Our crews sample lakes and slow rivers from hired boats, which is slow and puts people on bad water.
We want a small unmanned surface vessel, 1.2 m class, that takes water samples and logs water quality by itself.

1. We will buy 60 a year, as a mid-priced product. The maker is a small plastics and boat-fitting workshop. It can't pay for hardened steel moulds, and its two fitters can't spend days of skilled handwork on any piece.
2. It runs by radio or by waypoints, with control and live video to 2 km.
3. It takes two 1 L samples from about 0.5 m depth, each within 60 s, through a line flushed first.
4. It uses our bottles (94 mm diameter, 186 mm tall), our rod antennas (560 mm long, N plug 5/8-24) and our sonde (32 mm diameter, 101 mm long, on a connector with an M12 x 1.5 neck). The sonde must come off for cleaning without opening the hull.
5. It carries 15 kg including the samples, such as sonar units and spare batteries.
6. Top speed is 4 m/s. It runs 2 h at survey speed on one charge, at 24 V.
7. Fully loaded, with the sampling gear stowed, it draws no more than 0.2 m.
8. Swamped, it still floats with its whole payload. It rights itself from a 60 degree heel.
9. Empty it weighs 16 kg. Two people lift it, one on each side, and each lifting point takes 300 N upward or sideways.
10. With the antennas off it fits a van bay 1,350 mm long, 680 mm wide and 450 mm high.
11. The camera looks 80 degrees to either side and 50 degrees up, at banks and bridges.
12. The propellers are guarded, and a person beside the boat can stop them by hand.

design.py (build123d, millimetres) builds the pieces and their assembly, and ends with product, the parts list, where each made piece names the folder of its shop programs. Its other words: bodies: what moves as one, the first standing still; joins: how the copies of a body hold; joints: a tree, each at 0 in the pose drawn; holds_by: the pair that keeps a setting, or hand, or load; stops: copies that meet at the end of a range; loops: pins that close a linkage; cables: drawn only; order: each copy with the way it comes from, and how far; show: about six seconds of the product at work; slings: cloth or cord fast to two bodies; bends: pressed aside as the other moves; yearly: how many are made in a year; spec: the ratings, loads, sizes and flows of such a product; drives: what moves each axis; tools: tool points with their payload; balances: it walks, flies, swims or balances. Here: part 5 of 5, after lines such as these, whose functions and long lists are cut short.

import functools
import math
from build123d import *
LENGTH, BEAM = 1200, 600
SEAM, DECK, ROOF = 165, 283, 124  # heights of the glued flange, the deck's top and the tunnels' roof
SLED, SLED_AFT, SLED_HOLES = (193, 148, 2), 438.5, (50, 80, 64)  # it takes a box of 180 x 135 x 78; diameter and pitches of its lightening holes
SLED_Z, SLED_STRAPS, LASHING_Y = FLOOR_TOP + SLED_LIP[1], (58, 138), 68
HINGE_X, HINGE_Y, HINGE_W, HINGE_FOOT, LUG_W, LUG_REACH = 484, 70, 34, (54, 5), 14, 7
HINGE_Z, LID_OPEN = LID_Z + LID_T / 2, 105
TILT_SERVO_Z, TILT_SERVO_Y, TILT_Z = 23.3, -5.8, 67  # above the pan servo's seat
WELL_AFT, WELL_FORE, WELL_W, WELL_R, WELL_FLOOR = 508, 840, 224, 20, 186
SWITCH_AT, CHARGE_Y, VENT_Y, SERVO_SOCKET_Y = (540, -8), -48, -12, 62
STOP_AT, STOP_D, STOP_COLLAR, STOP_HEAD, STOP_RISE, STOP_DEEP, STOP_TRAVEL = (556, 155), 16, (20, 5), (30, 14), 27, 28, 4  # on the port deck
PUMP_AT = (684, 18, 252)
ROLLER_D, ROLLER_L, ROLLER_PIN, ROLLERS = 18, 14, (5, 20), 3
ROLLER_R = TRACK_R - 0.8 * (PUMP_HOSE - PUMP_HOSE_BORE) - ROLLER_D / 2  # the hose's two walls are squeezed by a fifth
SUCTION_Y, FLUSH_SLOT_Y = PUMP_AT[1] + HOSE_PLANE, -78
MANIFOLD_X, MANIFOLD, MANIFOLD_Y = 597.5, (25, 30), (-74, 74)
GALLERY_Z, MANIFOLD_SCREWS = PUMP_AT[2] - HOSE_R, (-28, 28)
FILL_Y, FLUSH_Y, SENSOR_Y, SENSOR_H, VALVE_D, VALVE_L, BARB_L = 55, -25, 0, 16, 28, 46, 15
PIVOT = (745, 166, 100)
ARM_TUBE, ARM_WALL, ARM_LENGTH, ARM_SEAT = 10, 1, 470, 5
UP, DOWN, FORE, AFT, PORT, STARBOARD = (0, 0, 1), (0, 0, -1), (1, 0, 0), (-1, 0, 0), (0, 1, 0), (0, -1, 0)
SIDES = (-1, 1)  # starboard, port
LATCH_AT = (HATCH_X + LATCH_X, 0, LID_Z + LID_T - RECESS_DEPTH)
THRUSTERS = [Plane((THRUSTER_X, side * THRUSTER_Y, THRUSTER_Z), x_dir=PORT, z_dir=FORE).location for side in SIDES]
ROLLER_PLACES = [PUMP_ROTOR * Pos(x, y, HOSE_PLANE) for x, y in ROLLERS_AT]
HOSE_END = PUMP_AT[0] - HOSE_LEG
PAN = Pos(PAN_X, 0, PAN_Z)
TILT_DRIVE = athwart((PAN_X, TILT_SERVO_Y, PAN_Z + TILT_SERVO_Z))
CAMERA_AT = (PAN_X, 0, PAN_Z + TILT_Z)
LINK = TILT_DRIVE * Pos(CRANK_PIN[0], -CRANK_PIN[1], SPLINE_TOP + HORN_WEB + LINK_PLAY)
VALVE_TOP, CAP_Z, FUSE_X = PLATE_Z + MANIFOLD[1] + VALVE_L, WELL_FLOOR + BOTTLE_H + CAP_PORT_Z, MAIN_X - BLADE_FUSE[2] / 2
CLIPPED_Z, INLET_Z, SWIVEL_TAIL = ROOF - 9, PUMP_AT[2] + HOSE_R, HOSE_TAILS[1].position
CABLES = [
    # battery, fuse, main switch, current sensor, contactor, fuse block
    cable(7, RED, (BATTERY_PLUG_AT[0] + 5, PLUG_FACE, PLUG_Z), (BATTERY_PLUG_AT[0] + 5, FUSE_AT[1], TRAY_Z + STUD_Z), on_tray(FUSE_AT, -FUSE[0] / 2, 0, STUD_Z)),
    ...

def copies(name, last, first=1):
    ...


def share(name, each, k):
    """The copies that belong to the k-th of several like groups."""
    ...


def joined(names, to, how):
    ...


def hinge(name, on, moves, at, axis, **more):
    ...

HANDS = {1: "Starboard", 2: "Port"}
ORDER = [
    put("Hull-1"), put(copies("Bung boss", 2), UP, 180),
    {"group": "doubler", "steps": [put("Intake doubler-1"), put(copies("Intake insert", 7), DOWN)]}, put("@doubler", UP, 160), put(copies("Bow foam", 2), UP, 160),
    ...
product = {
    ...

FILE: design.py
    "bodies": {
        "hull": ["Hull-1"],
        **{f"{hand.lower()} rotor": [f"{hand} propeller-1", *(f"{name}-{k}" for name in ("Rotor hub", "Thruster shaft", "Magnet ring", "Thrust washer", "Collar", "Collar set screw")), *share("Propeller screw", 3, k)]
           for k, hand in HANDS.items()},
        "pump rotor": ["Pump rotor-1", "Pump motor shaft-1", "Pump rotor insert-1", "Pump set screw-1", *copies("Roller pin", 3), *copies("Roller inner ring", 6)],
        **{f"roller {k}": [f"Pump roller-{k}", *share("Roller outer ring", 2, k)] for k in (1, 2, 3)},
        "arm": ["Intake hub-1", "Intake servo output-1", "Intake tube-1", "Strainer-1", "Swivel O-ring-1", "Intake coupler-1"],
        "pan": ["Camera yoke-1", "Camera servo output-1", "Horn screw-1", "Camera servo-2", *copies("Camera servo screw", 4, 3)],
        "crank": ["Tilt crank-1", "Camera servo output-2", "Horn screw-2", "Crank pin-1"],
        "link": ["Tilt link-1"],
        "camera": ["Camera-1", "Camera pin-1", *copies("Camera pivot", 2)],
        "lid": ["Lid-1", "Lid insert-1", "Lid stud-1", "Latch body-1", "Latch nut-1", "Lid stay screw-1", "Lid stay washer-2"],
        "latch": ["Latch knob-1", "Latch cam-1", "Latch screw-1"],
        "knob": ["Main switch knob-1"],
        "mushroom": ["Stop button head-1"],
    },
    "joins": [
        *joined(["Deck-1", "Bow rail-1", "Stern rail-1", *copies("Side rail", 2), "Main bulkhead-1", "Fore bulkhead-1", *copies("Floor frame", 2), *copies("Side foam", 2), *copies("Bearer", 4),
                 "Probe holder-1", "Intake doubler-1", "Arm clip-1", *copies("Thruster plate", 2), *copies("Handle plate", 2), *copies("Scupper", 2), *copies("Bung boss", 2), "Hold floor-1", "Shelf frame-1", *copies("Cable clip", 4, 3)], "Hull-1", "glue"),
        *joined(["Well-1", "Coaming-1", "Main bulkhead-1", "Fore bulkhead-1", "Deck beam-1", "Dome ring-1", *copies("Quarter foam", 2)], "Deck-1", "glue"),
        *joined([*copies("Stringer", 2), "Battery floor-1", "Hold floor-1", "Deck beam-1"], "Main bulkhead-1", "glue"),
        *joined([*copies("Stringer", 2), "Hold floor-1", "Dome ring-1"], "Fore bulkhead-1", "glue"), ["Bow foam-1", "Hull-1", "glue"], ["Bow foam-2", "Intake doubler-1", "glue"],
        *joined([*copies("Sled rail", 2), "Battery chock-2"], "Hold floor-1", "glue"), ["Shelf cleat-1", "Shelf frame-1", "glue"],
        *[[f"Payload sled-{k}", guide, "rests"] for k in (1, 2) for guide in copies("Sled rail", 2)],
        *[[strap, f"Payload sled-{k}", "tie"] for k in (1, 2) for strap in share("Sled strap", 2, k)], *joined(copies("Shelf strap", 2), "Payload shelf-1", "tie"),
        *joined([*copies("Floor frame", 2), "Battery chock-1", "Shelf frame-1"], "Battery floor-1", "glue"),
        *joined([*copies("Stringer", 2), *copies("Scupper", 2), *copies("Pump post", 4), "Bottle rack-1"], "Well-1", "glue"), ["Bottle grip-1", "Bottle rack-1", "glue"], ["Hatch gasket-1", "Coaming-1", "glue"],
        # the small units sit on adhesive foam tape, and peel off to be changed
        *joined(["Telemetry radio-1", "Bilge sensor-1", "Board fuse-1", "Charge fuse-1", *copies("Cable clip", 2)], "Main bulkhead-1", "glue"),
        ["Autopilot-1", "Electronics tray-1", "glue"], *joined(["Satellite receiver-1", "Modem-1"], "Deck-1", "glue"),
        ["Battery plug-1", "Battery-1", "press"],  # its contacts grip
        *joined(copies("Battery strap", 2), "Battery-1", "tie"), *joined(copies("Battery strap", 2), "Battery floor-1", "tie"),  # closed by hook and loop
        *[[f"Antenna rod-{k}", f"Antenna ferrule-{k}", "glue"] for k in (1, 2)],  # each pair is sold as one
        *joined(copies("Bottle", 2), "Well-1", "rests"),
        # the knurled inserts are melted in
        *[[insert, f"Handle bracket-{k}", "press"] for k in range(1, 5) for insert in share("Handle insert", 2, k)], *[[f"Post insert-{k}", f"Pump post-{k}", "press"] for k in range(1, 5)],
        *[[insert, f"Duct-{k}", "press"] for k in HANDS for insert in share("Duct insert", 4, k)], ["Pump rotor insert-1", "Pump rotor-1", "press"],
        *joined(copies("Beam insert", 12), "Deck beam-1", "press"), *joined(copies("Dome insert", 6), "Dome ring-1", "press"), *joined(copies("Intake insert", 7), "Intake doubler-1", "press"),
        *joined(copies("Pump cover insert", 4), "Pump housing-1", "press"), ["Lid insert-1", "Lid-1", "press"], *joined(copies("Shelf insert", 2), "Shelf cleat-1", "press"),
        *[[insert, f"Scupper-{k}", "press"] for k in (1, 2) for end in (0, 2) for insert in share("Scupper insert", 4, k + end)],
        ["Camera servo output-1", "Camera yoke-1", "press"], ["Camera servo output-2", "Tilt crank-1", "press"],  # splines, held by their centre screws
        *joined(copies("Clinch nut", 3), "Pump plate-1", "press"), *joined(copies("Clinch nut", 15, 4), "Power plate-1", "press"), *joined(copies("Clinch nut", 17, 16), "Electronics tray-1", "press"),
        *joined(copies("Transmitter stud", 2), "Thruster plate-2", "press"), *joined(copies("Roller pin", 3), "Pump rotor-1", "press"), *[[ring, f"Pump roller-{k}", "press"] for k in (1, 2, 3) for ring in share("Roller outer ring", 2, k)],
        ["Intake tube-1", "Intake hub-1", "weld"], ["Strainer-1", "Intake tube-1", "glue"],
        *joined(copies("Hose clip", 2), "Pump hose-1", "clamp"), ["Hose joiner-1", "Pump hose-1", "press"],
        *[join for k in HANDS for join in (
            *joined(share("Thruster bush", 2, k), f"Motor base-{k}", "press"), [f"Stator-{k}", f"Motor base-{k}", "glue"], [f"Thruster shaft-{k}", f"Rotor hub-{k}", "press"],
            *joined([f"Magnet ring-{k}", f"Thrust washer-{k}"], f"Rotor hub-{k}", "glue"), *joined(share("Handle bracket", 2, k), f"Handle bar-{k}", "glue"))],
    ],
    "joints": [
        *[hinge(f"{hand.lower()} propeller", "hull", f"{hand.lower()} rotor", THRUSTERS[k - 1].position, FORE) for k, hand in HANDS.items()],
        hinge("pump", "hull", "pump rotor", PUMP_AT, PORT),  # it draws through the upper leg of the hose and delivers through the lower
        *[hinge(f"roller {k}", "pump rotor", f"roller {k}", place.position, STARBOARD) for k, place in enumerate(ROLLER_PLACES, 1)],
        hinge("intake", "hull", "arm", PIVOT, STARBOARD, range=[0, 90], lifted=True),
        hinge("pan", "hull", "pan", PAN.position, UP, range=[-90, 90]),
        hinge("tilt", "pan", "crank", TILT_DRIVE.position, STARBOARD, range=[-10, 60]),
        hinge("link", "crank", "link", LINK.position, PORT, range=[-10, 60]),
        hinge("camera", "pan", "camera", CAMERA_AT, STARBOARD, range=[-10, 60]),
        hinge("lid", "hull", "lid", (HINGE_X, 0, HINGE_Z), PORT, range=[0, LID_OPEN], after={"latch": 90}, holds_by="hand"),
        hinge("latch", "lid", "latch", LATCH_AT, UP, range=[0, 90], holds_by=["Latch knob-1", "Latch body-1"]),
        hinge("main switch", "hull", "knob", (*SWITCH_AT, WELL_FLOOR), UP, range=[0, 90], holds_by=["Main switch knob-1", "Main switch-1"]),
        {"name": "stop", "type": "slide", "on": "hull", "moves": "mushroom", "at": [*STOP_AT, DECK], "axis": DOWN, "range": [0, STOP_TRAVEL], "holds_by": ["Stop button head-1", "Stop button-1"]},
    ],
    "stops": [{"joint": "lid", "at": 0, "between": ["Lid-1", "Hatch gasket-1"]}, *[{"joint": "latch", "at": end, "between": ["Latch cam-1", "Latch body-1"]} for end in (0, 90)]],
    "slings": [["Lid stay-1", "hull", "lid"]],
    "bends": [["Arm clip-1", "Intake tube-1"]],
    "loops": [{"between": ["link", "camera"], "at": list((LINK * Pos(0, TILT_SERVO_Z - TILT_Z)).position), "axis": PORT}],
    "drives": [
        *[{"joint": f"{hand.lower()} propeller", "by": [f"Stator-{k}", f"Magnet ring-{k}"], "rated": 0.8, "peak": 1.2, "speed": 25200} for k, hand in HANDS.items()],
        {"joint": "pump", "by": ["Pump motor-1", "Pump motor shaft-1"], "rated": 0.6, "peak": 1.5, "speed": 1800},
        {"joint": "intake", "by": ["Intake servo-1", "Intake servo output-1"], "rated": 1.6, "peak": 3.2, "speed": 30},
        *[{"joint": joint, "by": [f"Camera servo-{k}", f"Camera servo output-{k}"], "rated": 0.09, "peak": 0.18, "speed": 60} for k, joint in enumerate(("pan", "tilt"), 1)],
    ],
    "tools": [{"on": "Payload sled-1", "at": [SLED_AFT + SLED[0] - 30, 0, SLED_Z + SLED[2]], "payload_kg": 15}],  # amidships it draws 0.12 m empty, and 0.16 m with this load
    "balances": True,  # it swims; on land it leans 6 degrees, onto its keel and one duct
    # Rails
    #   24 V, 60 A: battery with its protection board > its plug > 60 A fuse > main switch > current sensor > contactor > fuse block; 10 mm2.
    #   Stop: the button on deck lies in the contactor's coil circuit. It cuts thrusters, pump, valves and servos; autopilot and radios stay on.
    #   24 V, 7.5 A, for sampler and servos: fuse block, 10 A > the board's own 7.5 A fuse; 1.5 mm2. 6 V, 5 A, for the servos alone: the converter, fed by the board and led back to it.
    #   24 V, 2 A, for control: ahead of the contactor > 5 A fuse > the board's own 2 A fuse; 1.5 mm2. 12 V, 5 V and 3.3 V, 1 A each: the board's three regulators.
    #   Charging, 8 A: socket > 10 A fuse > the battery's charging port, which passes no current outward, so the socket's pins are dead; 2 x 1 mm2.
    # Drives
    #   Thrusters, 18 A each, 27 A at the peak, 5 A when cruising for 2 h: a 30 A fuse and a 40 A speed controller each, 4 mm2 in and 3 x 1.5 mm2 out.
    #     The autopilot gives their pulses, and they stop when these fail. No brake, no encoder.
    #   Pump, 1.3 A, limited to 3.2 A: the board's bridge. Two fill valves and the flush valve, 0.2 A each: the board's three switches. All through the sampler's plug.
    #   Intake, pan and tilt servos, 6 V, 3 A and 0.7 A each stalled: the board's servo plugs, the first by the socket in the well. Each has its own potentiometer.
    #     The arm is lowered only with the boat at rest.
    # Sensors and radios
    #   Pump's encoder and liquid sensor: 6 V and two inputs of the board, through the sampler's plug. The board also reads the voltage behind the contactor.
    #   Sonde: 12 V and RS485 from the board, by its wet-mate socket. Bilge sensor: an input of the board. Modem: 12 V and the same bus, which has a TVS array at each of its two plugs.
    #   Autopilot: 5 V and a serial line from the board; it feeds and reads the satellite receiver, the current sensor and the telemetry radio.
    #   Video transmitter: 12 V from the board; it feeds the camera, and runs 9 K over the water. Each radio has a coaxial lead to its antenna.
    "cables": CABLES,
    "order": ORDER,
    "show": [
        {"move": {"starboard propeller": 1080, "port propeller": -1080, "pan": -70}, "seconds": 1.5},
        {"move": {"intake": 90, "pan": 70, "tilt": 40}, "seconds": 1.5},
        {"move": {"pump": 1080, **{f"roller {k}": round(1080 * (2 * ROLLER_R / ROLLER_D + 1)) for k in (1, 2, 3)}, "pan": 0, "tilt": 0}, "seconds": 1.5},
        {"move": {"intake": 0, "starboard propeller": 2160, "port propeller": -2160}, "seconds": 1.5},
    ],
    "spec": {"grams": 16000, "size": [LENGTH, BEAM, None], "volts": 24, "run_hours": 2,
             "loads": [*[{"on": "Handle bar-1", "newtons": 300, "way": way} for way in (UP, STARBOARD)], {"on": "Duct-1", "newtons": 110, "way": FORE}], "flows": [
        {"of": "water", "bar": 0.5, "in": [PIVOT[0] - ARM_SEAT - ARM_LENGTH - 12, *PIVOT[1:]], "out": list(SWIVEL_TAIL - Vector(BARB_L + 3, 0)), "bore": 4},
        *[{"of": "water", "bar": 1, "in": [HOSE_END + 12, SUCTION_Y, GALLERY_Z], "out": [MANIFOLD_X, side * FILL_Y, VALVE_TOP + BARB_L - 2], "bore": 4} for side in SIDES]]},
}
